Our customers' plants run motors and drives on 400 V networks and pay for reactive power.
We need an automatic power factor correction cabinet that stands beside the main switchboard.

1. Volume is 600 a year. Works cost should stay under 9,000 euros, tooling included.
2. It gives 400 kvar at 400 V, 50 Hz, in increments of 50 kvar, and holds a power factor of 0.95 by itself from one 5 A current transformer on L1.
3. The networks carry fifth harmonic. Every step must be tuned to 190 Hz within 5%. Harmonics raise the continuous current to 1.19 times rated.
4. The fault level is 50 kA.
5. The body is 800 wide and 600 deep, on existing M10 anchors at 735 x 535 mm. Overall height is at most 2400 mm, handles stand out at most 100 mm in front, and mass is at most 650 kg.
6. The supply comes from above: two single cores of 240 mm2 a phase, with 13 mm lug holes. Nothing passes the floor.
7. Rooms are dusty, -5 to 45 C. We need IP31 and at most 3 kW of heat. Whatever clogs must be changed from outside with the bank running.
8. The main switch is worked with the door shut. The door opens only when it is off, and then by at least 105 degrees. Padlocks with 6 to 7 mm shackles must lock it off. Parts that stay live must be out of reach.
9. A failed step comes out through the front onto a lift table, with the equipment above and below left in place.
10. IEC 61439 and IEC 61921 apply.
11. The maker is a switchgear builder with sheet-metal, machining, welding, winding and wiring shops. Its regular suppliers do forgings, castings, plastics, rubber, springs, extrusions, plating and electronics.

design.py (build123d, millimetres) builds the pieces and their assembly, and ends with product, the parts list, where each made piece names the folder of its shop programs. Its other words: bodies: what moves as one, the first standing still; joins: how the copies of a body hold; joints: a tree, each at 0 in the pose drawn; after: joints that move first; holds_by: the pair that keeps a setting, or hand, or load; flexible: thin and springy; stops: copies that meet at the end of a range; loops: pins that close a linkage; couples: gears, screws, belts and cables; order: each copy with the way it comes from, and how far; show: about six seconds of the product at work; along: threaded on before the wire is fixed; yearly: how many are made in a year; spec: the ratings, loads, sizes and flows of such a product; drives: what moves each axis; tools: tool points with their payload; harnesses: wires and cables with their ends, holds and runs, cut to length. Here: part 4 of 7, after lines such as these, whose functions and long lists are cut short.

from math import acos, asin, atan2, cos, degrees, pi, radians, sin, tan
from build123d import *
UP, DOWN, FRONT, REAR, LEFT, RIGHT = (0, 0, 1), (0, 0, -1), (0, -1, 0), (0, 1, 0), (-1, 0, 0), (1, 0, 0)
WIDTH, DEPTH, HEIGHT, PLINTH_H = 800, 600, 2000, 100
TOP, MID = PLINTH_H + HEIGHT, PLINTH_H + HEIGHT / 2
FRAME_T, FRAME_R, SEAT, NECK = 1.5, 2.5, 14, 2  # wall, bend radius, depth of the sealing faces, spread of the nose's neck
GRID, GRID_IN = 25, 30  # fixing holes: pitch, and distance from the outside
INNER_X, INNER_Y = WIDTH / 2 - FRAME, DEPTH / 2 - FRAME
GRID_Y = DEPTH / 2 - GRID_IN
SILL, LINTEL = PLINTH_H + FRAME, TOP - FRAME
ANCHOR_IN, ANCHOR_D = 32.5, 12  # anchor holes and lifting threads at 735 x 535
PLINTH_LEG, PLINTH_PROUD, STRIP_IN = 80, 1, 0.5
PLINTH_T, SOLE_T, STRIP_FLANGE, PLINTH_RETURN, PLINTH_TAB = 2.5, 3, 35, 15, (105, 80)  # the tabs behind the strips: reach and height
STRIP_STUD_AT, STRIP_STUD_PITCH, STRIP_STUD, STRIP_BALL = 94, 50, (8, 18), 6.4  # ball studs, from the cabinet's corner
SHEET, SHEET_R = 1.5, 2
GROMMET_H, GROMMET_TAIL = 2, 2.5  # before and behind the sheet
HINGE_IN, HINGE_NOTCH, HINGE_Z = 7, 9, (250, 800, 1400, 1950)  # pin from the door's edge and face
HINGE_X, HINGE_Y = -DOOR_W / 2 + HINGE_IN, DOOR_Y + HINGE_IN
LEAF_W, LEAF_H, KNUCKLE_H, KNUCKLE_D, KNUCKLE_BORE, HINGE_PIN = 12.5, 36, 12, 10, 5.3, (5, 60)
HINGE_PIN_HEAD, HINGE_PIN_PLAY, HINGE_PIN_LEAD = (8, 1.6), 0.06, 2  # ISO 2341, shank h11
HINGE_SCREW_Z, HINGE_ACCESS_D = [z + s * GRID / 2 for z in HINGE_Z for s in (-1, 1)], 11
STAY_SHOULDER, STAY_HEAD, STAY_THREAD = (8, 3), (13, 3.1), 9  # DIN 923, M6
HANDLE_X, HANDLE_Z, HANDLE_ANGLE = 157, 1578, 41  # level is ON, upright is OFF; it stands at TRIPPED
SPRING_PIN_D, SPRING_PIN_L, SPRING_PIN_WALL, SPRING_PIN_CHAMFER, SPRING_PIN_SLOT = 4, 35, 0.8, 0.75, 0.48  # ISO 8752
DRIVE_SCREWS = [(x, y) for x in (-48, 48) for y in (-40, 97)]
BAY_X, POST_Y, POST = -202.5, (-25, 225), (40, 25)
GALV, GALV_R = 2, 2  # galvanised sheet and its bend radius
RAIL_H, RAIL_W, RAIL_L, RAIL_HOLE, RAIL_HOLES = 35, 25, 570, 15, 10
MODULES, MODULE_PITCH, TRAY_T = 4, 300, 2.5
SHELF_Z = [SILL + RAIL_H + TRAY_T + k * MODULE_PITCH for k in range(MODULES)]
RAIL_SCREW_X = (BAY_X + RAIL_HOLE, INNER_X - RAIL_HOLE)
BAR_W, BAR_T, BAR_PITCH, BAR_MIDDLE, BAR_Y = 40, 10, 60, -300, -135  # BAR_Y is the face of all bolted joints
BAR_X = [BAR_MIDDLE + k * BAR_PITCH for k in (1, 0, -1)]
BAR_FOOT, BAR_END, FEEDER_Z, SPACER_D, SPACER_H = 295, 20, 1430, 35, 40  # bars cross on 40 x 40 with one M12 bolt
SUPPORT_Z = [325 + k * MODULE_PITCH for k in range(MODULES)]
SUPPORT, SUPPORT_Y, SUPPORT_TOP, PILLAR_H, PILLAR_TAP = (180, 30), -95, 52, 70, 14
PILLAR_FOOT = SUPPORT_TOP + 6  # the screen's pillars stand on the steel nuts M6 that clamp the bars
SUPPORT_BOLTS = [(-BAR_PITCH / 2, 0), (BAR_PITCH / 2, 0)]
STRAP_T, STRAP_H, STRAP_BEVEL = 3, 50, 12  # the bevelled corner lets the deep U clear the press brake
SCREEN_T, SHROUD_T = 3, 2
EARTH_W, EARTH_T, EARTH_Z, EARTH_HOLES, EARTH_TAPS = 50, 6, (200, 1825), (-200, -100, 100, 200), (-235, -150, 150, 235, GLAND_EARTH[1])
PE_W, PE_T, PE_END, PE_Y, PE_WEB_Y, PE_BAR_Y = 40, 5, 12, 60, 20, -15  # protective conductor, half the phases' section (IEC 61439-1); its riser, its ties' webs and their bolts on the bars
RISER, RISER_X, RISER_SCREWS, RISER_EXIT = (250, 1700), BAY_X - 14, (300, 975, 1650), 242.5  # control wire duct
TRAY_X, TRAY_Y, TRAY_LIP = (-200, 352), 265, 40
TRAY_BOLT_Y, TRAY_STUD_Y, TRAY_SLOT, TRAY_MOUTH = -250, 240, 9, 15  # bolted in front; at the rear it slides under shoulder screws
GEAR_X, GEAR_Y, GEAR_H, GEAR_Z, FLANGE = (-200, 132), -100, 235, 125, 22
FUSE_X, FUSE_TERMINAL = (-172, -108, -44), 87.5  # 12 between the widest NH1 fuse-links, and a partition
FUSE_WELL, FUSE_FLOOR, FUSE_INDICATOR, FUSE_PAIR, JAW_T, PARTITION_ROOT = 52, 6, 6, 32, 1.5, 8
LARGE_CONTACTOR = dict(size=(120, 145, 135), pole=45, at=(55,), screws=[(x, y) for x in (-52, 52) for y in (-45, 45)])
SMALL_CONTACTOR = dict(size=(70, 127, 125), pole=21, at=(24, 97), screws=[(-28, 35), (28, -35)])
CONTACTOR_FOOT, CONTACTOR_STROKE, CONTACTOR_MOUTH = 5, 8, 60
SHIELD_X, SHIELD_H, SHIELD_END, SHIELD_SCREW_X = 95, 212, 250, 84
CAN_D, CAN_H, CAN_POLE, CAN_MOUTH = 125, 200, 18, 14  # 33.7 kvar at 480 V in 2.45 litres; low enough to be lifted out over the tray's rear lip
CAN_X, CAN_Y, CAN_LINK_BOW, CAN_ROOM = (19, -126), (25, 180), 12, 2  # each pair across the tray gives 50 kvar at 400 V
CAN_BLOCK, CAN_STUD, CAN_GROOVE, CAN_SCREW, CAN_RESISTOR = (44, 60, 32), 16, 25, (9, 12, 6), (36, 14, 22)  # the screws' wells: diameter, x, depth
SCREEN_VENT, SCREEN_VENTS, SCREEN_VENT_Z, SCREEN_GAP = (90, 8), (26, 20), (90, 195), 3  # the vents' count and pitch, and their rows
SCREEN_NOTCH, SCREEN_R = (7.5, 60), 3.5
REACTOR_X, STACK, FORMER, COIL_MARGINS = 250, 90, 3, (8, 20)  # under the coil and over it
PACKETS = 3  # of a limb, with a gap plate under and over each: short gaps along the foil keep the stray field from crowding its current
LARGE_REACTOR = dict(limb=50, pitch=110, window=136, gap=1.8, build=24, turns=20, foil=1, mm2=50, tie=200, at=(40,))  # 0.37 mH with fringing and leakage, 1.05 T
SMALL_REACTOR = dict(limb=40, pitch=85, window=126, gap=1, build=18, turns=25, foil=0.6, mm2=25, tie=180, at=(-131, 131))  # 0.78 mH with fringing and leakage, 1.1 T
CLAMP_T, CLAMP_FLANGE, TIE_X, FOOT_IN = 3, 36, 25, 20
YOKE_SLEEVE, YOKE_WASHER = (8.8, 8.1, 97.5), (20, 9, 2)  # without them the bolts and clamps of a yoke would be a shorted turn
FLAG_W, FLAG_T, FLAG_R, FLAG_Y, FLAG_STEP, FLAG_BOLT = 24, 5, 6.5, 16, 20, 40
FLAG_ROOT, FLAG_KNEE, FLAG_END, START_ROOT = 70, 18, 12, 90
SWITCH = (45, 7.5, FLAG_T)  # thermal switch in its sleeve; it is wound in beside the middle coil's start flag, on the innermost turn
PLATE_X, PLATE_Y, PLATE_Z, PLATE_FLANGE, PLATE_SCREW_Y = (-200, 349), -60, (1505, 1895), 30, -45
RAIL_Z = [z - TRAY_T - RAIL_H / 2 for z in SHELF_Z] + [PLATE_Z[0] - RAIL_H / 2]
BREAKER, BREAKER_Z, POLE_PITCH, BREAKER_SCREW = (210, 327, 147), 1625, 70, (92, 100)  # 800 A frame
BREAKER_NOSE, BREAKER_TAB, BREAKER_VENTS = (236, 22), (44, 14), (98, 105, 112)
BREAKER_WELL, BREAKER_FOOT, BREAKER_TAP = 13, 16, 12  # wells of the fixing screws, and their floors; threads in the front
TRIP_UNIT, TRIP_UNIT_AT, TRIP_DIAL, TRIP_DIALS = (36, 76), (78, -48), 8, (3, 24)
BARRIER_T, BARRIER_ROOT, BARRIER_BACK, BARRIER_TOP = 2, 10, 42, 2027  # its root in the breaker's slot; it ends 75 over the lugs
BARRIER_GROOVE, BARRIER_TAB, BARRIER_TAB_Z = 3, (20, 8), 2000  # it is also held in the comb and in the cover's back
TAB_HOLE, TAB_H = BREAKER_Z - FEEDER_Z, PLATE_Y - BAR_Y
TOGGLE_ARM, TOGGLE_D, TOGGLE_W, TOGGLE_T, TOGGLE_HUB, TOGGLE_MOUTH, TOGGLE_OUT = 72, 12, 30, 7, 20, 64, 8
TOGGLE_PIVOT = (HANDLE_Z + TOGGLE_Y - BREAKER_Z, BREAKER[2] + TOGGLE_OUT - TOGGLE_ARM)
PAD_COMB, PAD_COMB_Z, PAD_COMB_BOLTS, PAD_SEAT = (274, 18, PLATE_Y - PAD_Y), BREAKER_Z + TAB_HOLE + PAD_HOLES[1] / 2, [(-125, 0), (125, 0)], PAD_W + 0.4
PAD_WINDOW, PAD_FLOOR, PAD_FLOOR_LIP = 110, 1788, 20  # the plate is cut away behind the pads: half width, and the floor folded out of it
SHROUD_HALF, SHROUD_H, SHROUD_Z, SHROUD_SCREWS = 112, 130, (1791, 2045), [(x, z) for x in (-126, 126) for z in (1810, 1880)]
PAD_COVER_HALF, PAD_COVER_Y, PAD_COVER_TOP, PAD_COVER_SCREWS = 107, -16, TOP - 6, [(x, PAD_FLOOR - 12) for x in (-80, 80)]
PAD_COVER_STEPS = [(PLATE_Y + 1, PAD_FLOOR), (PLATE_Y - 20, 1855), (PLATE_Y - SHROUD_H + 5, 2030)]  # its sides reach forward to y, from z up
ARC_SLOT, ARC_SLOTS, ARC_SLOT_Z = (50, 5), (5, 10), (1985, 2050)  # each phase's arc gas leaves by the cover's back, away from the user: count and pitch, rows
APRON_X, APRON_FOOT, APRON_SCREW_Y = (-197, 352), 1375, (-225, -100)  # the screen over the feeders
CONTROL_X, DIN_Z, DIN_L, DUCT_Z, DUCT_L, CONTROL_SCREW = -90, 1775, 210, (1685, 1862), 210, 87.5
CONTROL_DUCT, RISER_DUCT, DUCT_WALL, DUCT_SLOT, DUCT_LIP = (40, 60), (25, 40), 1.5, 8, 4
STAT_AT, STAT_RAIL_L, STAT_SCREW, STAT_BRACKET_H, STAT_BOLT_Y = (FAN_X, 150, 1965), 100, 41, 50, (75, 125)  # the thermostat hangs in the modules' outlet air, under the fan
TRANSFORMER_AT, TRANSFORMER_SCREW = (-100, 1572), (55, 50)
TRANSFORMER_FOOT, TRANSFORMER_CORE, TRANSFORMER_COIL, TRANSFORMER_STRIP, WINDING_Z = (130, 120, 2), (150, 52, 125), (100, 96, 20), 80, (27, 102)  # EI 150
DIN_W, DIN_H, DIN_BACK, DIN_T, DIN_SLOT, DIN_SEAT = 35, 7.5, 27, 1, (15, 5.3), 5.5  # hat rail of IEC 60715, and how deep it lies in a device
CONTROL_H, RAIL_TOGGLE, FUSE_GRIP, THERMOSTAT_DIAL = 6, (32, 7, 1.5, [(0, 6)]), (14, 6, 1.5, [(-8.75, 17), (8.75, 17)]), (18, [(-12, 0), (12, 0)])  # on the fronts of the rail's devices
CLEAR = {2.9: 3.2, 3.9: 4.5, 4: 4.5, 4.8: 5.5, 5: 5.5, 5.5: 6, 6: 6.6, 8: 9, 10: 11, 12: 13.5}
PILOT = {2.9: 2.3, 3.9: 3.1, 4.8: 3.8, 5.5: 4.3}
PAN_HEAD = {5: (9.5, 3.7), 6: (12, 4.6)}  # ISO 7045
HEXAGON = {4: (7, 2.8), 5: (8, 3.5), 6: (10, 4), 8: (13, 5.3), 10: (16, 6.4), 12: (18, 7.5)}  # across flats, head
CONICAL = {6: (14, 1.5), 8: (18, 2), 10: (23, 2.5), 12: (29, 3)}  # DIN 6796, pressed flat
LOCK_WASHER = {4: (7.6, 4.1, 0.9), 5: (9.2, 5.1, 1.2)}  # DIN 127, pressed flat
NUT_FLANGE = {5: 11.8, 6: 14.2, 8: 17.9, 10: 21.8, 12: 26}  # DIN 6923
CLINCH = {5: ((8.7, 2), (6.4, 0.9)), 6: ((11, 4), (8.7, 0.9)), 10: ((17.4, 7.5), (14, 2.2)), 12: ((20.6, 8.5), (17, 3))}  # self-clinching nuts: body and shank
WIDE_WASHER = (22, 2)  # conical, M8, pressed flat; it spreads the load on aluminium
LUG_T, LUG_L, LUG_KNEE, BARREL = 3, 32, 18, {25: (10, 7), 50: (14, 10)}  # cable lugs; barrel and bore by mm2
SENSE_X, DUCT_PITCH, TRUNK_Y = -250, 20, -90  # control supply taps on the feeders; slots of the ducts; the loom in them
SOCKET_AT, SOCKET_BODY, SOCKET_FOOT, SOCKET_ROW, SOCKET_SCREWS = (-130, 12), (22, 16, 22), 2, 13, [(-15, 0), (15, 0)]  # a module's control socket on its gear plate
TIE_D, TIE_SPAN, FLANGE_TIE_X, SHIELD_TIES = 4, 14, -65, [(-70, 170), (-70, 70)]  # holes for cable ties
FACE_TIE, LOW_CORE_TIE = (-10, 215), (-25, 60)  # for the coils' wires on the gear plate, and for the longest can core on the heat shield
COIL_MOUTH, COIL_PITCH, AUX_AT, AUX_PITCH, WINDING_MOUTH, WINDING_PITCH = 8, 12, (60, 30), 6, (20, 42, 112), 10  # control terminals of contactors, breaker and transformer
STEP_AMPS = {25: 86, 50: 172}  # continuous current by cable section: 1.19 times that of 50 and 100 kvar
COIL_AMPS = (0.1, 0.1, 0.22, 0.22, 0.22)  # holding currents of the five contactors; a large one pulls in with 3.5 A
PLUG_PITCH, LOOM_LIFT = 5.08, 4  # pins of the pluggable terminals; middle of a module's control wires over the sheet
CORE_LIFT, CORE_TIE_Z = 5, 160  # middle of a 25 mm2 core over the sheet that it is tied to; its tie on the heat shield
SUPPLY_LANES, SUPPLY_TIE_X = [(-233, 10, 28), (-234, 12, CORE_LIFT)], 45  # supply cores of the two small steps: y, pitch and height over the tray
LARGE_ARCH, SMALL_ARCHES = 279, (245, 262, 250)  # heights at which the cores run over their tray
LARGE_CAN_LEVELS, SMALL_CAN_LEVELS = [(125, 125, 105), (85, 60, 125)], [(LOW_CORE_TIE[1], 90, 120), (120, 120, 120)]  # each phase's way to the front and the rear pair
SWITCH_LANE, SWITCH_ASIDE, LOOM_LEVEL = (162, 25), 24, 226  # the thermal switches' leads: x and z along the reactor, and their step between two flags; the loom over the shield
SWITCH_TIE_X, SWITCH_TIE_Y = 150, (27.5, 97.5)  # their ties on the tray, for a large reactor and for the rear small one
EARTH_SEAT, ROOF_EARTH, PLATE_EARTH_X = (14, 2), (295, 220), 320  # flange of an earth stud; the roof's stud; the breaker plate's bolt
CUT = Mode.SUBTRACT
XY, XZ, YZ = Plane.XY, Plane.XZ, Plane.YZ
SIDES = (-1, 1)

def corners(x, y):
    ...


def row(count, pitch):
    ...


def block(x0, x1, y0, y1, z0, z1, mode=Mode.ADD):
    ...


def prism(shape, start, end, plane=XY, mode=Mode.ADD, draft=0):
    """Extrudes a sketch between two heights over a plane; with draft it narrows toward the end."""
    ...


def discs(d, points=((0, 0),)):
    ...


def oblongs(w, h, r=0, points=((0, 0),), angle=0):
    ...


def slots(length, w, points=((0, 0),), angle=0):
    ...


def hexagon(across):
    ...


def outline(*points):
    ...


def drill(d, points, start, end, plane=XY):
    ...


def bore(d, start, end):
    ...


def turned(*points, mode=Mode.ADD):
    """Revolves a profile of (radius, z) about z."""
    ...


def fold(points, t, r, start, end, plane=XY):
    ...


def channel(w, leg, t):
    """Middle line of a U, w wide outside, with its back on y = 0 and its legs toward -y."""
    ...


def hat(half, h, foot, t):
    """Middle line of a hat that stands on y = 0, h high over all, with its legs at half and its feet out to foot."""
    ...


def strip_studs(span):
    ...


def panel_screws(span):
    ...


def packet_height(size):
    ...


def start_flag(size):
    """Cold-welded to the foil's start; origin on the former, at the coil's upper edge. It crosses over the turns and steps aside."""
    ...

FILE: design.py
def make_small_start_flag():
    return start_flag(SMALL_REACTOR)


def make_coil_flag():
    """Cold-welded to the foil's end; origin on the coil's upper outer edge. It steps out past the clamp."""
    t = FLAG_T
    root, palm = -t / 2, -t / 2 - FLAG_STEP
    with BuildPart() as part:
        fold([(root, -FLAG_ROOT), (root, -FLAG_KNEE), (palm, FLAG_STEP - FLAG_KNEE), (palm, FLAG_BOLT + FLAG_END)], t, FLAG_R, -FLAG_W / 2, FLAG_W / 2, XZ)
        drill(CLEAR[8], [(0, FLAG_BOLT)], palm - t, palm + t, YZ)
    return part.part


def make_thermal_switch():
    with BuildPart() as part:
        prism(oblongs(*SWITCH[:2], 2), 0, SWITCH[2])
    return part.part


# ======== Breaker plate and its gear (backs on z = 0)

def make_breaker_plate():
    """Origin on its face, at the cabinet's middle and half its own height. A tongue folded back is the floor under the incoming pads."""
    h, middle, t = PLATE_Z[1] - PLATE_Z[0], sum(PLATE_Z) / 2, GALV
    at = lambda x, z, points: [(x + u, z + v - middle) for u, v in points]
    pair = [(s * CONTROL_SCREW, 0) for s in SIDES]
    floor, back, tongue = PAD_FLOOR - middle, PLATE_Y - PAD_COVER_Y + SHROUD_T / 2, PAD_WINDOW - t
    with BuildPart() as part:
        fold(channel(h, PLATE_FLANGE, t), t, GALV_R, *PLATE_X, YZ)
        block(HANDLE_X - PAD_WINDOW, HANDLE_X + PAD_WINDOW, floor - 3 * t, h, -PLATE_FLANGE, 0, CUT)
        fold([(floor - 3 * t, -t / 2), (floor - t / 2, -t / 2), (floor - t / 2, back + t / 2), (floor - PAD_FLOOR_LIP, back + t / 2)], t, GALV_R, HANDLE_X - tongue, HANDLE_X + tongue, YZ)
        drill(PILOT[4.8], at(HANDLE_X, 0, PAD_COVER_SCREWS), back, back + t)
        drill(CLEAR[5.5], [(x, PLATE_Y - PLATE_SCREW_Y) for x in RAIL_SCREW_X], -h, h, XZ)
        drill(CLINCH[6][1][0], at(HANDLE_X, BREAKER_Z, corners(*BREAKER_SCREW)), -t, 0)
        drill(PILOT[4.8], at(HANDLE_X, 0, SHROUD_SCREWS) + at(*TRANSFORMER_AT, corners(*TRANSFORMER_SCREW)) + at(CONTROL_X, DIN_Z, pair), -t, 0)
        drill(PILOT[3.9], [p for z in DUCT_Z for p in at(CONTROL_X, z, pair)], -t, 0)
        drill(CLEAR[8], at(HANDLE_X, PAD_COMB_Z, PAD_COMB_BOLTS) + at(PLATE_EARTH_X, EARTH_Z[1], [(0, 0)]), -t, 0)
    return part.part


def make_breaker():
    (w, h, d), (y, z), (nose, rise), (tab, root) = BREAKER, TOGGLE_PIVOT, BREAKER_NOSE, BREAKER_TAB
    poles, slot = row(3, POLE_PITCH), TOGGLE_W / 2 + 0.2
    with BuildPart() as part:
        prism(oblongs(w, h, 4), 0, d - rise)
        prism(oblongs(w - 4, nose, 4), d - rise, d)
        chamfer(part.edges().group_by(Axis.Z)[-1], 3)
        prism(oblongs(tab, 2 * root, 0, [(x, s * h / 2) for x in poles for s in SIDES]), TAB_H - BAR_T, TAB_H, mode=CUT)
        prism(oblongs(BARRIER_T + 0.2, 2 * BARRIER_ROOT, 0, [(x, h / 2) for x in row(2, POLE_PITCH)]), BARRIER_BACK, d, mode=CUT)
        prism(oblongs(tab, 3, 0, [(x, v) for x in poles for v in BREAKER_VENTS]), -h / 2, 4 - h / 2, XZ, CUT)
        prism(oblongs(*TRIP_UNIT, 2, [TRIP_UNIT_AT]), d - 1.5, d, mode=CUT)
        drill(TRIP_DIAL, [Vector(TRIP_UNIT_AT) + (0, v) for v in row(*TRIP_DIALS)], d - 3, d)
        prism(outline((y - TOGGLE_D / 2, z), (y + TOGGLE_D / 2, z), (y + TOGGLE_MOUTH / 2, d), (y - TOGGLE_MOUTH / 2, d)), -slot, slot, YZ, CUT)
        drill(TOGGLE_HUB + 0.2, [(y, z)], -slot, slot, YZ)
        drill(4, [(AUX_AT[0] + v, AUX_AT[1]) for v in row(4, AUX_PITCH)], -w / 2, 8 - w / 2, YZ)  # terminals of shunt trip and trip contact
        drill(CLEAR[6], corners(*BREAKER_SCREW), 0, BREAKER_FOOT)
        drill(BREAKER_WELL, corners(*BREAKER_SCREW), BREAKER_FOOT, d)
        drill(5, [(u, v + HANDLE_Z - BREAKER_Z) for u, v in DRIVE_SCREWS], d - BREAKER_TAP, d)  # M5
    return part.part


def make_breaker_terminal():
    w, root = BREAKER_TAB
    with BuildPart() as part:
        block(-w / 2, w / 2, BREAKER[1] / 2 - root, TAB_HOLE + BAR_END, TAB_H - BAR_T, TAB_H)
        drill(CLEAR[12], [(0, TAB_HOLE)], 0, TAB_H)
    return part.part


def make_breaker_toggle():
    with BuildPart() as part:
        for shape in (discs(TOGGLE_HUB), oblongs(TOGGLE_T, TOGGLE_ARM, 0, [(0, TOGGLE_ARM / 2)]), discs(TOGGLE_D, [(0, TOGGLE_ARM)])):
            prism(shape, -TOGGLE_W / 2, TOGGLE_W / 2, YZ)
    return part.part


def make_phase_barrier():
    """Parts two phases from the breaker's vents to above the lugs, and from shroud to cover; x runs back from the breaker plate, y up from the comb."""
    front, back, (tab, reach) = SHROUD_T + 0.3 - SHROUD_H, PAD_COVER_Y - PLATE_Y - SHROUD_T / 2 - 0.3, BARRIER_TAB
    foot, low, high, top = (z - PAD_COMB_Z for z in (BREAKER_Z + BREAKER[1] / 2, BARRIER_TAB_Z - tab / 2, BARRIER_TAB_Z + tab / 2, BARRIER_TOP))
    heel, floor, mouth = -BARRIER_BACK - SCREEN_R, BARRIER_GROOVE - PAD_COMB[2], PAD_COMB[1] + 0.6
    with BuildPart() as part:
        with BuildSketch() as blank:
            add(outline((front, foot - BARRIER_ROOT), (heel, foot - BARRIER_ROOT), (heel, foot), (back, foot), (back, low), (back + reach, low),
                        (back + reach, high), (back, high), (back, top), (front, top)))
            fillet(blank.vertices(), SCREEN_R)
            add(oblongs(2 * (back - floor), mouth, 0, [(back, 0)]), mode=CUT)
            add(slots(mouth + 2 * SCREEN_R + 1, 2 * SCREEN_R, [(floor + SCREEN_R, 0)], 90), mode=CUT)  # the router's relief for the comb's square edges
        extrude(amount=BARRIER_T)
    return part.part


def make_terminal_shroud():
    """The incoming pads stay live at OFF; it comes off the front of their cover to connect the cables."""
    length, w, h = PAD_COMB
    with BuildPart() as part:
        fold(hat(SHROUD_HALF, SHROUD_H, SHROUD_HALF + 24, SHROUD_T), SHROUD_T, 2 * SHROUD_T, SHROUD_Z[0] - SHROUD_Z[1], 0, XZ)
        prism(oblongs(length, w + 2, 0, [(0, PAD_COMB_Z - SHROUD_Z[0])]), 0, h + 1, mode=CUT)
        drill(CLEAR[5.5], [(x, z - SHROUD_Z[0]) for x, z in SHROUD_SCREWS], 0, SHROUD_T)
    return part.part


def make_pad_cover():
    """Back and sides round the incoming pads, and a collar that shuts the cables in up to the roof."""
    half, back, t, (front, collar) = PAD_COVER_HALF, PAD_COVER_Y, SHROUD_T, PAD_COVER_STEPS[-1]
    with BuildPart() as part:
        for y, z in PAD_COVER_STEPS[:-1]:
            fold([(-half, y), (-half, back), (half, back), (half, y)], t, 2 * t, z, PAD_COVER_TOP)
        fold([(-t / 2, front), (-half, front), (-half, back), (half, back), (half, front), (t / 2, front)], t, 2 * t, collar, PAD_COVER_TOP)
        prism(oblongs(2 * half - 8 * t, t, 0, [(0, back)]), PAD_FLOOR - PAD_FLOOR_LIP, PAD_FLOOR)
        drill(CLEAR[5.5], PAD_COVER_SCREWS, -back - t, t - back, XZ)
        prism(slots(*ARC_SLOT, [(x + u, z) for x in row(3, POLE_PITCH) for u in row(*ARC_SLOTS) for z in ARC_SLOT_Z], 90), -back - t, t - back, XZ, CUT)
        prism(oblongs(BARRIER_T + 0.6, BARRIER_TAB[0] + 2 * SCREEN_R, 0, [(x, BARRIER_TAB_Z) for x in row(2, POLE_PITCH)]), -back - t, t - back, XZ, CUT)
    return part.part


def make_feeder_screen():
    """Lies on the rails round the breaker's foot, z = 0, and hangs down before the feeders, behind the top module's screen."""
    t, gap, foot = SHROUD_T, SCREEN_GAP, APRON_FOOT - PLATE_Z[0]
    with BuildPart() as part:
        fold([(t / 2 - TRAY_Y, foot), (t / 2 - TRAY_Y, t / 2), (PLATE_Y - gap, t / 2)], t, 2 * t, BAY_X + RAIL_W + gap, INNER_X - RAIL_W - gap, YZ)
        block(*APRON_X, 4 * t - TRAY_Y, PLATE_Y - gap, 0, t)
        block(*TRAY_X, -TRAY_Y, t - TRAY_Y, foot, -RAIL_H - gap)
        prism(oblongs(BREAKER[0] + 2 * gap, 2 * (BREAKER[2] + gap), 6, [(HANDLE_X, PLATE_Y)]), 0, t, mode=CUT)
        drill(CLEAR[6], [(x, y) for x in RAIL_SCREW_X for y in APRON_SCREW_Y], 0, t)
    return part.part


def make_control_transformer():
    (w, length, foot), (_, stack, h) = TRANSFORMER_FOOT, TRANSFORMER_CORE
    with BuildPart() as part:
        prism(oblongs(w, length, 4), 0, foot)
        prism(oblongs(TRANSFORMER_CORE[0], stack), foot, foot + h)
        prism(winding_section(), *WINDING_Z, mode=CUT)
        drill(CLEAR[4.8], corners(*TRANSFORMER_SCREW), 0, foot)
    return part.part


def winding_section():
    return oblongs(*TRANSFORMER_COIL) - oblongs(TRANSFORMER_CORE[0] / 3, TRANSFORMER_CORE[1])


def make_transformer_winding():
    with BuildPart() as part:
        prism(winding_section(), *WINDING_Z)
    return part.part


def make_transformer_terminal():
    x, y, z = WINDING_MOUTH
    poles, back, top = [s * x + u for s in SIDES for u in row(2, WINDING_PITCH)], TRANSFORMER_CORE[1] / 2, z + 12
    with BuildPart() as part:
        block(-TRANSFORMER_STRIP / 2, TRANSFORMER_STRIP / 2, back, y, WINDING_Z[1], top)
        drill(5, [(u, z) for u in poles], -y, 8 - y, XZ)
        drill(6, [(u, (back + y) / 2) for u in poles], top - 3, top)
    return part.part


def din_rail(length):
    with BuildPart() as part:
        fold([(y, DIN_H - z) for y, z in hat((DIN_BACK - DIN_T) / 2, DIN_H, DIN_W / 2, DIN_T)], DIN_T, 0.8, -length / 2, length / 2, YZ)
        prism(slots(*DIN_SLOT, [(x, 0) for x in row(length // GRID, GRID)]), 0, DIN_T, mode=CUT)
    return part.part


def make_thermostat_bracket():
    """On the back of the left head rail; origin under the middle of the thermostat's rail."""
    t, (x, y, z), half = GALV, STAT_AT, STAT_BRACKET_H / 2
    leg, start, end, level = BAY_X - x - t / 2, STAT_BOLT_Y[0] - y - GRID / 2, STAT_BOLT_Y[1] - y + GRID / 2, PLATE_Z[1] + RAIL_H / 2 - z
    with BuildPart() as part:
        fold([(leg, start), (leg, t / 2), (STAT_RAIL_L / 2 + 2, t / 2)], t, GALV_R, -half, half)
        block(leg - t / 2, leg + t / 2, start, end, level - GRID / 2, 0)
        drill(CLEAR[5], [(v - y, level) for v in STAT_BOLT_Y], leg - t, leg + t, YZ)
        drill(PILOT[4.8], [(s * STAT_SCREW, 0) for s in SIDES], -t, 0, XZ)
    return part.part


def mouth_height(shoulder):
    return DIN_SEAT + 0.55 * shoulder


def rail_device(w, h, d, nose, shoulder, poles, control=None):
    """A device for the 35 mm rail; its depths count from the rail's face. control is the outline of its toggle, grips or dial."""
    with BuildPart() as part:
        prism(oblongs(w, h), 0, DIN_SEAT + shoulder)
        prism(oblongs(w, nose), 0, DIN_SEAT + d)
        if control:
            prism(control, DIN_SEAT + d, DIN_SEAT + d + CONTROL_H, draft=10)
        prism(oblongs(w, DIN_W - 3), 0, DIN_SEAT, mode=CUT)
        prism(oblongs(w, DIN_W + 0.2), DIN_SEAT - DIN_T - 0.2, DIN_SEAT, mode=CUT)
        if poles:
            ends = [(x, s * h / 2) for x in row(poles, w / poles) for s in SIDES]
            prism(oblongs(w / poles * 0.65, 16, 0, ends), mouth_height(shoulder) - 4, mouth_height(shoulder) + 4, mode=CUT)
            drill(min(0.6 * w / poles, 6), [(x, y * (h + nose) / h / 2) for x, y in ends], DIN_SEAT + shoulder - 3, DIN_SEAT + shoulder)
    return part.part


def duct(length, w, h, screws):
    """Slotted wiring duct along x."""
    with BuildPart() as part:
        prism(oblongs(length, w), 0, h)
        prism(oblongs(length, w - 2 * DUCT_WALL), DUCT_WALL, h, mode=CUT)
        prism(oblongs(DUCT_SLOT, w, 0, [(x, 0) for x in row(length // DUCT_PITCH, DUCT_PITCH)]), DUCT_SLOT, h, mode=CUT)
        drill(CLEAR[3.9], [(x, 0) for x in screws], 0, DUCT_WALL)
    return part.part


def duct_lid(length, w, h):
    with BuildPart() as part:
        prism(oblongs(length, w + 2), h - DUCT_LIP, h + DUCT_WALL)
        prism(oblongs(length, w), h - DUCT_LIP, h, mode=CUT)
    return part.part


# ======== Standard fasteners (the bearing face on z = 0, the shank toward -z)

def pan_screw(d, length, head, h, point=0):
    """ISO 7045, or with a point a tapping screw."""
    tip = [(d / 2, point - length), (0.1 * d, -length)] if point else [(d / 2, -length)]
    with BuildPart() as part:
        turned((0, h), (0.32 * head, h), (head / 2, h / 2), (head / 2, 0), (d / 2, 0), *tip, (0, -length))
        for angle in (0, 90):
            prism(oblongs(0.5 * head, 0.12 * head, angle=angle), h / 2, h, mode=CUT)
    return part.part


def sems_screw(d, length):
    """A pan head screw with a captive spring lock washer."""
    washer, _, t = LOCK_WASHER[d]
    with BuildPart() as part:
        with Locations((0, 0, t)):
            add(pan_screw(d, length, *PAN_HEAD[d]))
        prism(discs(washer), 0, t)
    return part.part


def tapping_screw(d, length):
    return pan_screw(d, length, 1.9 * d, 0.83 * d, 0.8 * d)


def button_screw(d, length, head, key):
    """ISO 7380."""
    with BuildPart() as part:
        with BuildSketch(XZ):
            with BuildLine():
                Polyline((0.6 * key, 0.55 * d), (0, 0.55 * d), (0, -length), (d / 2, -length), (d / 2, 0), (head / 2, 0), (head / 2, 0.08 * d))
                RadiusArc((0.6 * key, 0.55 * d), (head / 2, 0.08 * d), d)
            make_face()
        revolve(axis=Axis.Z)
        prism(hexagon(key), 0.2 * d, d, mode=CUT)
    return part.part


def hex_bolt(d, length, conical=False):
    """ISO 4017; for current joints with a captive conical washer."""
    across, h = HEXAGON[d]
    washer, lift = CONICAL[d] if conical else (0, 0)
    with BuildPart() as part:
        prism(discs(d), -length, lift)
        prism(hexagon(across), lift, lift + h)
        if conical:
            prism(discs(washer), 0, lift)
    return part.part


def flange_nut(d):
    with BuildPart() as part:
        prism(hexagon(HEXAGON[d][0]), 0, d)
        turned((0, 0), (NUT_FLANGE[d] / 2, 0), (NUT_FLANGE[d] / 2, 0.15 * d), (0.6 * d, 0.35 * d), (0, 0.35 * d))
        bore(d, 0, d)
    return part.part


def weld_stud(d, length, flange, h):
    with BuildPart() as part:
        turned((0, 0), (flange / 2, 0), (flange / 2, h), (d / 2, h), (d / 2, length), (0, length))
    return part.part


def clinch_stud(d, length):
    """Its head lies flush in the sheet's far face, z = 0."""
    with BuildPart() as part:
        prism(discs(d), 0, length)
        chamfer(part.edges().group_by(Axis.Z)[-1], 0.6)
    return part.part


def clinch_nut(d):
    (body, h), (shank, depth) = CLINCH[d]
    with BuildPart() as part:
        prism(discs(body), 0, h)
        prism(discs(shank), -depth, 0)
        bore(d, -depth, h)
    return part.part


def make_lug_nut():
    """M8, with a captive conical washer."""
    washer, lift = WIDE_WASHER
    with BuildPart() as part:
        prism(discs(washer), 0, lift)
        prism(hexagon(HEXAGON[8][0]), lift, lift + 8)
        bore(8, 0, lift + 8)
    return part.part


def make_hinge_pin():
    """ISO 2341; it drops in loose, and is lifted out to take the door off."""
    (d, length), (head, h) = HINGE_PIN, HINGE_PIN_HEAD
    r = (d - HINGE_PIN_PLAY) / 2
    with BuildPart() as part:
        turned((0, h), (head / 2, h), (head / 2, 0), (r, 0), (r, HINGE_PIN_LEAD - length), (r - HINGE_PIN_LEAD / 2, -length), (0, -length))
    return part.part


def cable_lug(stud, mm2, barrels=1, angled=False):
    """Lug crimped on its conductor, with its palm on z = 0; the cable leaves along +y, or along +z if it is angled."""
    d, hole = BARREL[mm2]
    places = row(barrels, d)
    with BuildPart() as part:
        prism(oblongs(20, 34 if angled else 30, 4, [(0, 7 if angled else 5)]), 0, LUG_T)
        if angled:
            prism(slots(barrels * d, d, [(0, LUG_KNEE)]), LUG_T, LUG_L - 8)
            drill(hole, [(x, LUG_KNEE) for x in places], LUG_L - 11, LUG_L)
        else:
            prism(slots(barrels * d, d, [(0, d / 2 + 0.5)]) if barrels > 1 else discs(d, [(0, d / 2 + 0.5)]), -LUG_L, -14, XZ)
            drill(hole, [(x, d / 2 + 0.5) for x in places], -LUG_L, 3 - LUG_L, XZ)
        bore(1.05 * stud, 0, LUG_T)
    return part.part


def grooved_pin(d, length, start, end):
    """Drawn as driven: before that, the ridges beside its three grooves stand 0.2 over the hole."""
    with BuildPart() as part:
        prism(discs(d), 0, length)
        chamfer(part.edges().filter_by(GeomType.CIRCLE), 0.1 * d)
        drill(0.1 * d, [spot.position for spot in PolarLocations(d / 2, 3)], start * length, end * length)
    return part.part


def make_shaft_pin():
    """Drawn as driven: free, it is 0.4 to 0.6 over the drilled hole."""
    with BuildPart() as pin:
        with Locations((0, 0, -SPRING_PIN_L / 2)):
            Cylinder(SPRING_PIN_D / 2, SPRING_PIN_L)
            chamfer(pin.edges().filter_by(GeomType.CIRCLE), SPRING_PIN_CHAMFER, 0.5 * SPRING_PIN_WALL)
            Cylinder(SPRING_PIN_D / 2 - SPRING_PIN_WALL, SPRING_PIN_L, mode=Mode.SUBTRACT)
        with Locations((0, -SPRING_PIN_D / 2, -SPRING_PIN_L / 2)):
            Box(SPRING_PIN_SLOT, SPRING_PIN_D, SPRING_PIN_L, mode=Mode.SUBTRACT)
    return pin.part


def shoulder_screw():
    """DIN 923; its shoulder seats on z = 0."""
    (d, shoulder), (head, h), slot = STAY_SHOULDER, STAY_HEAD, 1.6
    with BuildPart() as part:
        turned((0, -STAY_THREAD), (3, -STAY_THREAD), (3, 0), (d / 2, 0), (d / 2, shoulder), (head / 2, shoulder), (head / 2, shoulder + h), (0, shoulder + h))
        prism(oblongs(head, slot), shoulder + h - slot, shoulder + h, mode=CUT)
    return part.part


def o_ring(d, cord):
    with BuildPart() as part:
        Torus((d + cord) / 2, cord / 2)
    return part.part


def make_screen_pillar():
    with BuildPart() as part:
        prism(hexagon(10), 0, PILLAR_H)
        bore(6, 0, PILLAR_TAP)
        bore(6, PILLAR_H - PILLAR_TAP, PILLAR_H)
    return part.part


# ======== Where each copy goes, what joins it, and in which order

PLACES, JOINS, ORDER, HARNESSES = {}, [], [], []
FLIP = Rot(180, 0, 0)


def place(piece, *spots):
    """Notes copies of a piece and gives their names."""
    known = PLACES.setdefault(piece, [])
    known += spots
    return [f"{piece}-{k + 1}" for k in range(len(known) - len(spots), len(known))]


def spot_of(copy):
    piece, _, number = copy.rpartition("-")
    return PLACES[piece][int(number) - 1]


def facing(x, y, z):
    """x to the right, y up and z toward the user."""
    return Pos(x, y, z) * Rot(90, 0, 0)


def toward(way, x, y, z):
    return Plane((x, y, z), z_dir=way).location


def point(spot, x=0, y=0, z=0):
    return [round(v, 3) for v in (spot * Pos(x, y, z)).position]


def way_of(spot, local=UP):
    return [round(b - a, 3) for a, b in zip(point(spot), point(spot, *local))]


def join(how, copies, to):
    JOINS.extend([a, b, how] for a in copies for b in to)


def put(copies, way=None, travel=40, **more):
    return [{"put": copies, **({"from": list(way), "travel": travel} if way else {}), **more}]


def fit(copies, travel=20):
    """Steps in which each copy comes along its own z axis."""
    ways = {}
    for copy in copies:
        ways.setdefault(tuple(way_of(spot_of(copy))), []).append(copy)
    return [step for way, alike in ways.items() for step in put(alike, way, travel)]


def locked_screws(name, d, seats, travel=20):
    return fit(place(f"{name} washer", *seats), travel) + fit(place(f"{name} screw", *[seat * Pos(0, 0, LOCK_WASHER[d][2]) for seat in seats]), travel)


def bolted(name, seats, grip, travel=30):
    """Bolts with their heads on the seats, and their nuts on the far side."""
    return fit(place(f"{name} bolt", *seats), travel) + fit(place(f"{name} nut", *[seat * Pos(0, 0, -grip) * FLIP for seat in seats]), travel - 10)


def group(name, steps):
    ORDER.append({"group": name, "steps": steps})
    return ["@" + name]


def members(steps):
    """All the copies that these steps put, with those of their groups."""
    groups = {"@" + step["group"]: step["steps"] for step in ORDER if "group" in step}
    return [copy for step in steps for name in step["put"] for copy in (members(groups[name]) if name in groups else [name])]


CORNERS = [Pos(i * WIDTH / 2, j * DEPTH / 2) * Rot(0, 0, 90 * k) for k, (i, j) in enumerate([(-1, -1), (1, -1), (1, 1), (-1, 1)])]
WALLS = [Rot(0, 0, 90 * k) * facing(0, -(WIDTH if k % 2 else DEPTH) / 2, 0) for k in range(4)]  # front, right, rear, left


def lay_plinth():
    for k, corner in enumerate(CORNERS):
        wall, sole, head = place("Plinth corner", corner), place("Plinth sole", corner), place("Plinth head", corner * Pos(0, 0, PLINTH_H - SOLE_T))
        join("weld", sole + head, wall)  # MIG, inside
        ORDER.extend(put(group(f"plinth corner {k + 1}", put(wall) + put(sole, DOWN) + put(head, UP)), UP if k else None, 120))


def lay_plinth_strips():
    for k, wall in enumerate(WALLS):
        spot = wall * Pos(0, PLINTH_H / 2, -STRIP_IN)
        seats = [spot * Pos(*p) for p in strip_studs(DEPTH if k % 2 else WIDTH)]
        cover, studs = place("Short plinth strip" if k % 2 else "Long plinth strip", spot), place("Strip stud", *seats)
        eyes = place("Strip grommet", *[seat * Pos(0, 0, -STRIP_STUD[1] - GROMMET_H) for seat in seats])
        join("weld", studs, cover)  # stud welds
        for stud, eye in zip(studs, eyes):
            join("snap", [stud], [eye])
        ORDER.extend(fit(eyes) + put(group(f"plinth strip {k + 1}", put(cover) + put(studs, way_of(wall, DOWN))), way_of(wall), 60))


def lay_frame():
    feet = place("Foot block", *[c * Pos(0, 0, PLINTH_H) for c in CORNERS])
    heads = place("Head block", *[c * Plane((0, 0, TOP), REAR, DOWN).location for c in CORNERS])
    uprights = place("Upright", *[c * Pos(0, 0, MID) for c in CORNERS])
    floor = place("Floor", Pos(0, 0, PLINTH_H + SEAT - SHEET))
    steps = put(feet) + put(uprights, UP) + put(heads, UP)
    for k, wall in enumerate(WALLS):
        pair = place("Depth member" if k % 2 else "Width member",
                     wall * Plane((0, PLINTH_H, 0), DOWN, RIGHT).location, wall * Plane((0, TOP, 0), DOWN, LEFT).location)
        join("weld", pair, [uprights[k], uprights[(k + 1) % 4]])  # MIG, in a jig
        join("weld", [feet[k], heads[k]], [uprights[k]])
        join("weld", floor, pair[:1])
        steps += put(pair, way_of(wall), 80)
        if k:
            bosses = place("Panel boss", *[wall * Pos(x, MID + z, -SEAT) for x, z in panel_screws(DEPTH if k % 2 else WIDTH)])
            join("weld", bosses[:4], [uprights[k]])  # stud welds
            join("weld", bosses[4:], [uprights[(k + 1) % 4]])
            steps += fit(bosses)
    ORDER.extend(put(group("frame", steps + put(floor, DOWN)), UP))
    bolts = place("Plinth bolt", *[c * Pos(ANCHOR_IN, ANCHOR_IN, PLINTH_H - SOLE_T) * FLIP for c in CORNERS])
    for bolt, corner in zip(bolts, CORNERS):  # reached between the plinth's corners
        ORDER.extend(put([bolt], path=[way_of(corner, move) for move in ((0, 0, -40), (120, 120, 0), (0, -200, 0))]))
    ORDER.extend(put(place("Hinge leaf", *[Pos(HINGE_X, HINGE_Y, z) for z in HINGE_Z]), FRONT)
                 + fit(place("Hinge screw", *[toward(REAR, GRID_IN - WIDTH / 2, SEAT + FRAME_T - DEPTH / 2, z) for z in HINGE_SCREW_Z]), 40))


def left_rail(z):
    return Pos(BAY_X, 0, z)


def right_rail(z):
    return Pos(INNER_X, 0, z) * Rot(0, 180, 0)


def post_screws(*levels):
    return fit(place("Rail screw", *[toward(RIGHT, BAY_X + GALV, y, z) for z in levels for y in POST_Y]))


def upright_screws(*levels):
    return fit(place("Rail screw", *[toward(LEFT, INNER_X - GALV, s * GRID_Y, z) for z in levels for s in SIDES]))

def lay_bay():
    head = LINTEL - RAIL_H / 2
    end_screws = lambda way, z: fit(place("Rail screw", *[toward(way, RAIL_SCREW_X[0], s * GRID_Y, z + way[2] * GALV) for s in SIDES]), 15)
    steps = put(place("Bay post", *[Pos(BAY_X, y, MID) for y in POST_Y])) + put(place("Bay rail", *map(left_rail, RAIL_Z)), RIGHT) + post_screws(*RAIL_Z)
    ORDER.extend(put(group("ladder", steps), FRONT, 620) + end_screws(UP, SILL))
    ORDER.extend(put(place("Head rail", left_rail(head)), path=[[0, 0, -3], [0, -620, 0]]) + end_screws(DOWN, LINTEL) + post_screws(head))
    ORDER.extend(put(place("Bay rail", *map(right_rail, RAIL_Z)), FRONT, 620) + upright_screws(*RAIL_Z))
    studs = [Pos(x, TRAY_STUD_Y, z - TRAY_T) for z in SHELF_Z for x in RAIL_SCREW_X]
    ORDER.extend(fit(place("Tray shoulder screw", *studs)) + fit(place("Tray nut", *[s * Pos(0, 0, -GALV) * FLIP for s in studs]), 12))
    riser = Plane((RISER_X, POST_Y[0] + POST[0] / 2, sum(RISER) / 2), UP, REAR).location
    ORDER.extend(fit(place("Riser duct", riser)) + fit(place("Duct screw", *[riser * Pos(z - sum(RISER) / 2, 0, DUCT_WALL) for z in RISER_SCREWS]), 50))


def lay_earth_riser():
    """Bolted to the bare zinc of each left rail, and through it to each module's tray."""
    ORDER.extend(fit(place("Earth riser", Plane((BAY_X, PE_Y, 0), UP, LEFT).location), 220)
                 + bolted("Bond", [toward(RIGHT, BAY_X + GALV, PE_Y, z) for z in RAIL_Z], GALV + PE_T))


def lay_busbars():
    supports = [facing(BAR_MIDDLE, SUPPORT_Y, z) for z in SUPPORT_Z]
    on_bolts = lambda z: [s * Pos(x, y, z) for s in supports for x, y in SUPPORT_BOLTS]
    ends = [(STRAP_T - INNER_X, GRID_Y), (BAY_X + STRAP_T, POST_Y[0])]
    bars = []
    for x in BAR_X:
        bar = place("Busbar", facing(x, BAR_Y + BAR_T, FEEDER_Z) * Rot(0, 0, 90))
        nuts = place("Busbar nut", *[on_terminal(x, z, 1, -BAR_T) * FLIP for z in SHELF_Z])  # captive, so that a module's links come off from the front
        join("press", nuts, bar)  # clinched
        bars += put(group(f"busbar {len(bars) + 1}", put(bar) + fit(nuts)), path=[[0, -50, 0], [-250, 0, 0]])
    ORDER.extend(put(place("Busbar bracket", *[Pos(BAR_MIDDLE, SUPPORT_Y, z) for z in SUPPORT_Z]), FRONT, 620)
                 + fit(place("Bracket screw", *[toward(RIGHT, x, y, z + v) for z in SUPPORT_Z for x, y in ends for v in row(2, GRID)]))
                 + bolted("Bond", [toward(RIGHT, BAY_X + STRAP_T, PE_Y, z) for z in SUPPORT_Z], STRAP_T + PE_T)
                 + put(place("Air baffle", *[Pos(0, 0, z) for z in SUPPORT_Z]), path=[[0, 0, STRAP_H], [-250, 0, 0]])
                 + fit(place("Support bolt", *[s * FLIP for s in on_bolts(-STRAP_T - SHEET)]), 80)
                 + fit(place("Busbar support", *supports), 80)
                 + bars
                 + fit(place("Busbar cap", *supports), 50) + fit(place("Support nut", *on_bolts(SUPPORT_TOP))) + fit(place("Screen pillar", *on_bolts(PILLAR_FOOT))))
    return on_bolts(PILLAR_FOOT + PILLAR_H + SHROUD_T)


def lay_reactor(name, size, spot, number):
    a, pitch, window, gap = size["limb"], size["pitch"], size["window"], size["gap"]
    limbs, eye, rim = row(3, pitch), -STACK / 2 - FORMER, a + window - COIL_MARGINS[1]
    face = eye - FLAG_T - size["build"]
    on_limbs = lambda piece, z: place(f"{name} {piece}", *[spot * Pos(0, y, z) for y in limbs])
    yokes, clamped = [], []
    for end, middle in (("lower", spot * Pos(0, 0, a / 2)), ("upper", spot * Pos(0, 0, 1.5 * a + window) * FLIP)):
        yokes.append(place(f"{name} yoke", middle))
        near, far = place(f"{name} yoke clamp", *[middle * Rot(0, 0, turn) * Pos(STACK / 2, 0, 0) for turn in (180, 0)])
        across = lambda way, lift=0: [middle * toward(way, way[0] * (STACK / 2 + CLAMP_T + lift), s * pitch, 0) for s in SIDES]
        clamped.append(group(f"{end} yoke {number}", put(yokes[-1]) + put([near], LEFT) + put([far], RIGHT)
                             + fit(place("Yoke sleeve", *across(LEFT, -YOKE_SLEEVE[2])), 120) + fit(place("Yoke bolt", *across(LEFT)), 120)
                             + fit(place("Yoke washer", *across(RIGHT))) + fit(place("Yoke nut", *across(RIGHT, YOKE_WASHER[2])))))
    layers, rise = [on_limbs("gap plate", a)], gap + packet_height(size)
    for k in range(PACKETS):
        layers += [on_limbs("limb", a + gap + k * rise), on_limbs("gap plate", a + (k + 1) * rise)]
    formers, coils = on_limbs("former", a), on_limbs("coil", a + COIL_MARGINS[0])
    roots = [spot * Pos(face, y + s * FLAG_Y, rim) for y in limbs for s in SIDES]  # under the palms of each coil's start and finish
    starts, finishes = place(f"{name} start flag", *[spot * Pos(eye, y, rim) for y in limbs]), place("Coil flag", *roots[1::2])
    switch = place("Thermal switch", spot * Plane((eye, FLAG_Y, rim - SWITCH[0] / 2), UP, LEFT).location)
    for k in range(3):
        column = yokes[0] + [layer[k] for layer in layers] + yokes[1]
        for below, plate, above in zip(column[::2], column[1::2], column[2::2]):
            join("glue", [plate], [below, above])  # the varnish of the dipped reactor bonds these; the tie bolts carry the load
        join("glue", [formers[k]], yokes[0] + [coils[k]])
        join("weld", [starts[k], finishes[k]], [coils[k]])  # cold pressure welds, on the innermost turn and the outermost
    join("glue", switch, [coils[1]])
    wound = group(f"coils {number}", put(coils) + put(starts, UP, 100) + put(finishes, LEFT) + put(formers, DOWN, 160) + put(switch, UP, 70))
    ties = lambda z: [spot * Pos(x, y, z) for x, y in corners(STACK / 2 + TIE_X, pitch / 2)]
    steps = (put(clamped[0]) + [step for layer in layers for step in put(layer, UP)] + put(wound, UP, 160) + put(clamped[1], UP, 80)
             + fit(place(f"{name} tie bolt", *ties(2 * a + window)), size["tie"] + 10)
             + fit(place("Tie nut", *[t * FLIP for t in ties(a - CLAMP_T)]), 15))
    palm = lambda root, way: root * Plane((-FLAG_STEP - FLAG_T, 0, FLAG_BOLT), way, LEFT).location
    feeds = place(f"{name} lug", *[palm(r, FRONT) for r in roots[::2]])  # these point up, the others down
    drains = place("Twin lug" if size is LARGE_REACTOR else "Small lug", *[palm(r, REAR) for r in roots[1::2]])
    steps += fit(feeds + drains) + put(place("Lug nut", *[r * toward(RIGHT, -FLAG_STEP, 0, FLAG_BOLT) for r in roots]), UP, 60)
    steps += fit(place("Lug bolt", *[palm(r, FRONT) * Pos(0, 0, LUG_T) for r in roots]))
    return group(f"reactor {number}", steps), list(zip(starts, feeds)), list(zip(finishes, drains))


def lug_end(terminal, lug, mm2, side=0):
    """Where a cable leaves its lug; side picks one barrel of a twin."""
    spot, d, angled = spot_of(lug), BARREL[mm2][0], lug.startswith("Angled")
    mouth, out = ((LUG_KNEE, LUG_L - 8), UP) if angled else ((LUG_L, d / 2 + 0.5), REAR)
    return {"on": terminal, "drawn": lug, "by": "ring M8", "at": point(spot, side * d / 2, *mouth), "out": way_of(spot, out)}


def clamp_end(unit, mouth, out):
    return {"on": unit, "by": "ferrule", "at": point(spot_of(unit), *mouth), "out": out}


def dressed(*via, **laid):
    """A run that is bent by hand along its points and cut to fit."""
    return {"via": [v for stop in via[:-1] for v in ([stop, 0] if isinstance(stop, str) else [stop])] + [via[-1]], "dressed": True, **laid}


def tie(copy, at, along):
    return {"tie": copy, "at": list(at), "along": along}


def last_fuse(module):
    return f"Fuse-{3 * (module - 1)}" if module > 1 else "Small fuse-6"


def power_cable(name, phase, net, mm2, start, way, end, module, share=1):
    """One heat-resistant core, dressed along points and through ties that are given from the module's tray."""
    lifted = lambda x, y, z: [x, y, SHELF_Z[module - 1] + z]
    holds = {f"tie {k}": {**stop, "at": lifted(*stop["at"])} for k, stop in enumerate(way) if isinstance(stop, dict)}
    HARNESSES.append({"name": f"{name} L{phase + 1}", "after": last_fuse(module), "ends": {"a": start, "b": end}, "holds": holds,
                      "runs": [dressed("a", *[f"tie {k}" if isinstance(stop, dict) else lifted(*stop) for k, stop in enumerate(way)], "b")],
                      "wires": [[f"{net}{phase + 1}", "a.1", "b.1", f"{mm2} mm2 black silicone", share * STEP_AMPS[mm2]]]})


def over(end, z):
    return (*end["at"][:2], z)


def can_cable(name, phase, start, level, can, module, detour=()):
    """Down from the reactor, across, up the heat shield, and over it in a loop that leaves the can free to swell."""
    end = clamp_end(can, (CAN_BLOCK[0] / 2, row(3, CAN_POLE)[phase], CAN_H + CAN_MOUTH), RIGHT)
    riser = (SHIELD_X + SHEET / 2 + CORE_LIFT, end["at"][1])
    way = [over(start, level), *detour, (*riser, level), tie(f"Heat shield-{module}", (*riser, CORE_TIE_Z), UP), (*riser, CAN_H + CAN_MOUTH)]
    power_cable(name, phase, f"{name.split()[0]} C", 25, start, way, end, module)


def link_cans(name, fed, looped, module):
    """Bowed, so that either can is free to swell."""
    for phase, y in enumerate(row(3, CAN_POLE)):
        start, end = (clamp_end(can, (out[0] * CAN_BLOCK[0] / 2, y, CAN_H + CAN_MOUTH), out) for can, out in ((fed, LEFT), (looped, RIGHT)))
        power_cable(name, phase, f"{name.split()[0]} C", 25, start, [(sum(CAN_X) / 2, start["at"][1], CAN_H + CAN_MOUTH + CAN_LINK_BOW)], end, module, 0.5)


def wire_large_step(module, poles, feeds, drains, cans):
    step = f"KM{module + 1}"
    for k in range(3):
        start, end = lug_end(*poles[2 - k], 50), lug_end(*feeds[k], 50)
        power_cable(f"{step} reactor", k, f"{step} T", 50, start, [over(start, LARGE_ARCH), over(end, LARGE_ARCH)], end, module)
        for name, side, levels, pair in zip(("front", "rear"), SIDES, LARGE_CAN_LEVELS, cans):
            can_cable(f"{step} {name} can", k, lug_end(*drains[k], 25, side if k else -side), levels[k], pair[0], module)
    for name, pair in zip(("front", "rear"), cans):
        link_cans(f"{step} {name} link", *pair, module)


def wire_small_step(number, fuses, unit, feeds, drains, pair):
    """Step 1 has the rear reactor and cans, step 2 the front ones."""
    step, half, rear = f"KM{number}", SMALL_CONTACTOR["size"][1] / 2, number == 1
    (tie_y, tie_z), shield, (middle, pitch, height) = LOW_CORE_TIE, SHIELD_X + SHEET / 2 + CORE_LIFT, SUPPLY_LANES[number - 1]
    for k, pole in enumerate(row(3, SMALL_CONTACTOR["pole"])):
        start, end = lug_end(*fuses[k], 25), clamp_end(unit, (-pole, -half, CONTACTOR_MOUTH), DOWN)
        lane, level = middle + row(3, pitch)[k], height
        ties = [] if rear else [tie("Module tray-1", (SUPPLY_TIE_X, lane, level), RIGHT)]
        power_cable(f"{step} supply", k, f"{step} L", 25, start, [(start["at"][0], lane, level), *ties, (end["at"][0], lane, level), over(end, level)], end, 1)

        start, end = clamp_end(unit, (-pole, half, CONTACTOR_MOUTH), UP), lug_end(*feeds[k], 25)
        x, flange = start["at"][0], GEAR_H + CORE_LIFT
        past_cans = [(x + SHIELD_X, CAN_Y[0], min(SMALL_ARCHES))] * (k > 0)
        way = ([over(start, flange), tie("Gear plate-1", (x, GEAR_Y + SOCKET_AT[1], flange), REAR), (x, GEAR_Y + 2 * FLANGE, flange), *past_cans, over(end, min(SMALL_ARCHES))]
               if rear else [over(start, SMALL_ARCHES[k]), over(end, SMALL_ARCHES[k])])
        power_cable(f"{step} reactor", k, f"{step} T", 25, start, way, end, 1)

        start, level = lug_end(*drains[k], 25), SMALL_CAN_LEVELS[rear][k]
        x = start["at"][0]
        round_plate = [[(x, GEAR_Y + GRID, level), (shield, tie_y - CAN_POLE, level), tie("Heat shield-1", (shield, tie_y, tie_z), REAR)], [(x, tie_y, level)], []][k]
        can_cable(f"{step} can", k, start, level, pair[0], 1, [] if rear else round_plate)
    link_cans(f"{step} link", *pair, 1)


def screw_end(unit, mouth, out, pitch, along=RIGHT, by="ferrule"):
    return {"on": unit, "by": by, "at": point(spot_of(unit), *mouth), "out": out, "row": along, "pitch": pitch}


def wire_module(number, kind, units):
    """Each step's signal passes its reactor's thermal switch on the way to the contactor's coil."""
    z, plate, large = SHELF_Z[number - 1], f"Gear plate-{number}", kind is LARGE_CONTACTOR
    (coils_x, coils_z), (lane_x, lane_z), shield = FACE_TIE, SWITCH_LANE, SHIELD_X + LOOM_LIFT
    on_flange = lambda x, y=GEAR_Y + SOCKET_AT[1] + LOOM_LIFT: [x, y, z + GEAR_H + LOOM_LIFT]
    ends = {"socket": screw_end(f"Module socket-{number}", (SOCKET_BODY[0] / 2, 0, SOCKET_ROW), RIGHT, PLUG_PITCH, REAR)}
    holds = {"flange": tie(plate, on_flange(FLANGE_TIE_X), RIGHT),
             **{f"shield {k}": tie(f"Heat shield-{number}", (shield, y, z + h), DOWN) for k, (y, h) in enumerate(SHIELD_TIES, 1)}}
    lane, wires = SHIELD_TIES[0][0], []
    runs = [dressed("socket", "flange", on_flange(FLANGE_TIE_X + FLANGE, lane), *[[x, lane, z + LOOM_LEVEL] for x in (coils_x, shield)], "shield 1", "shield 2")]
    if not large:  # power cores cross the flange, so these wires come down the face
        holds["coils"] = tie(plate, (coils_x, GEAR_Y - LOOM_LIFT, z + coils_z), RIGHT)
        drop = coils_x - GRID
        runs.append(dressed("flange", on_flange(drop), on_flange(drop, GEAR_Y - LOOM_LIFT), [drop, *holds["coils"]["at"][1:]], "coils"))
    for k, unit in enumerate(units):
        step = number + 1 if large else k + 1
        coil, switch, amps = f"KM{step}", f"DR{step}", COIL_AMPS[step - 1]
        ends[coil] = screw_end(unit, (0, kind["size"][1] / 2, COIL_MOUTH), UP, COIL_PITCH)
        ends[switch] = screw_end(f"Thermal switch-{step if large else 3 - step}", (SWITCH[0] / 2, 0, SWITCH[2] / 2), UP, 3, REAR, "lead")
        (x, y, _), (lead_x, lead_y, lead_z) = ends[coil]["at"], ends[switch]["at"]
        low, high, aside = z + lane_z, lead_z + COIL_MARGINS[1] - 5, lead_y + SWITCH_ASIDE
        tied = ["tray"] * (aside > 0)
        if tied:
            holds["tray"] = tie(f"Module tray-{number}", (SWITCH_TIE_X, SWITCH_TIE_Y[not large], z + LOOM_LIFT), REAR)
        runs += [dressed("flange", on_flange(x - 20), [x, y, z + GEAR_H + 10], coil) if large else dressed("coils", [x, y, z + coils_z], coil),
                 dressed("shield 2", [shield, lane, low], *[[SWITCH_TIE_X, lane + GRID, low]] * len(tied), *tied, [lane_x, aside, low],
                         [lane_x, aside, high], [lead_x, lead_y, high], switch)]
        wires += [[f"STEP{step}", f"socket.{k + 2}", f"{switch}.1", "0.75 mm2 red silicone", amps],
                  [f"A1 {coil}", f"{switch}.2", f"{coil}.1", "0.75 mm2 red silicone", amps],
                  ["N230", "socket.1", f"{coil}.2", "0.75 mm2 blue silicone", amps]]
    HARNESSES.append({"name": f"Module {number}", "after": last_fuse(number), "ends": ends, "holds": holds, "runs": runs, "wires": wires})


def lay_fuses(name, size, gear):
    """A row of bases with a partition between each two; gives the steps that fit them, the bases, and the fuse-links."""
    spots = [gear(x) * Pos(0, size["lift"]) for x in size["at"]]
    bases, bodies, blades = (place(piece, *spots) for piece in (f"{name} base", name, f"{name} blade"))
    partitions = place(f"{name} partition", *[spot * Pos((size["foot"][0] + PARTITION_ROOT) / 2, 0) for spot in spots[:-1]])
    for base, blade in zip(bases, blades):
        join("clamp", [base], [blade])
    screws = place("Fuse base screw", *[spot * Pos(*p, FUSE_FLOOR) for spot in spots for p in size["screws"]])
    return put(bases + partitions, FRONT) + fit(screws), bases, bodies + blades


def on_terminal(x, z, end, lift=0):
    """On the upper (1) or lower (-1) line of terminals of the module whose tray is at z."""
    return facing(x, BAR_Y - lift, z + GEAR_Z + end * FUSE_TERMINAL)
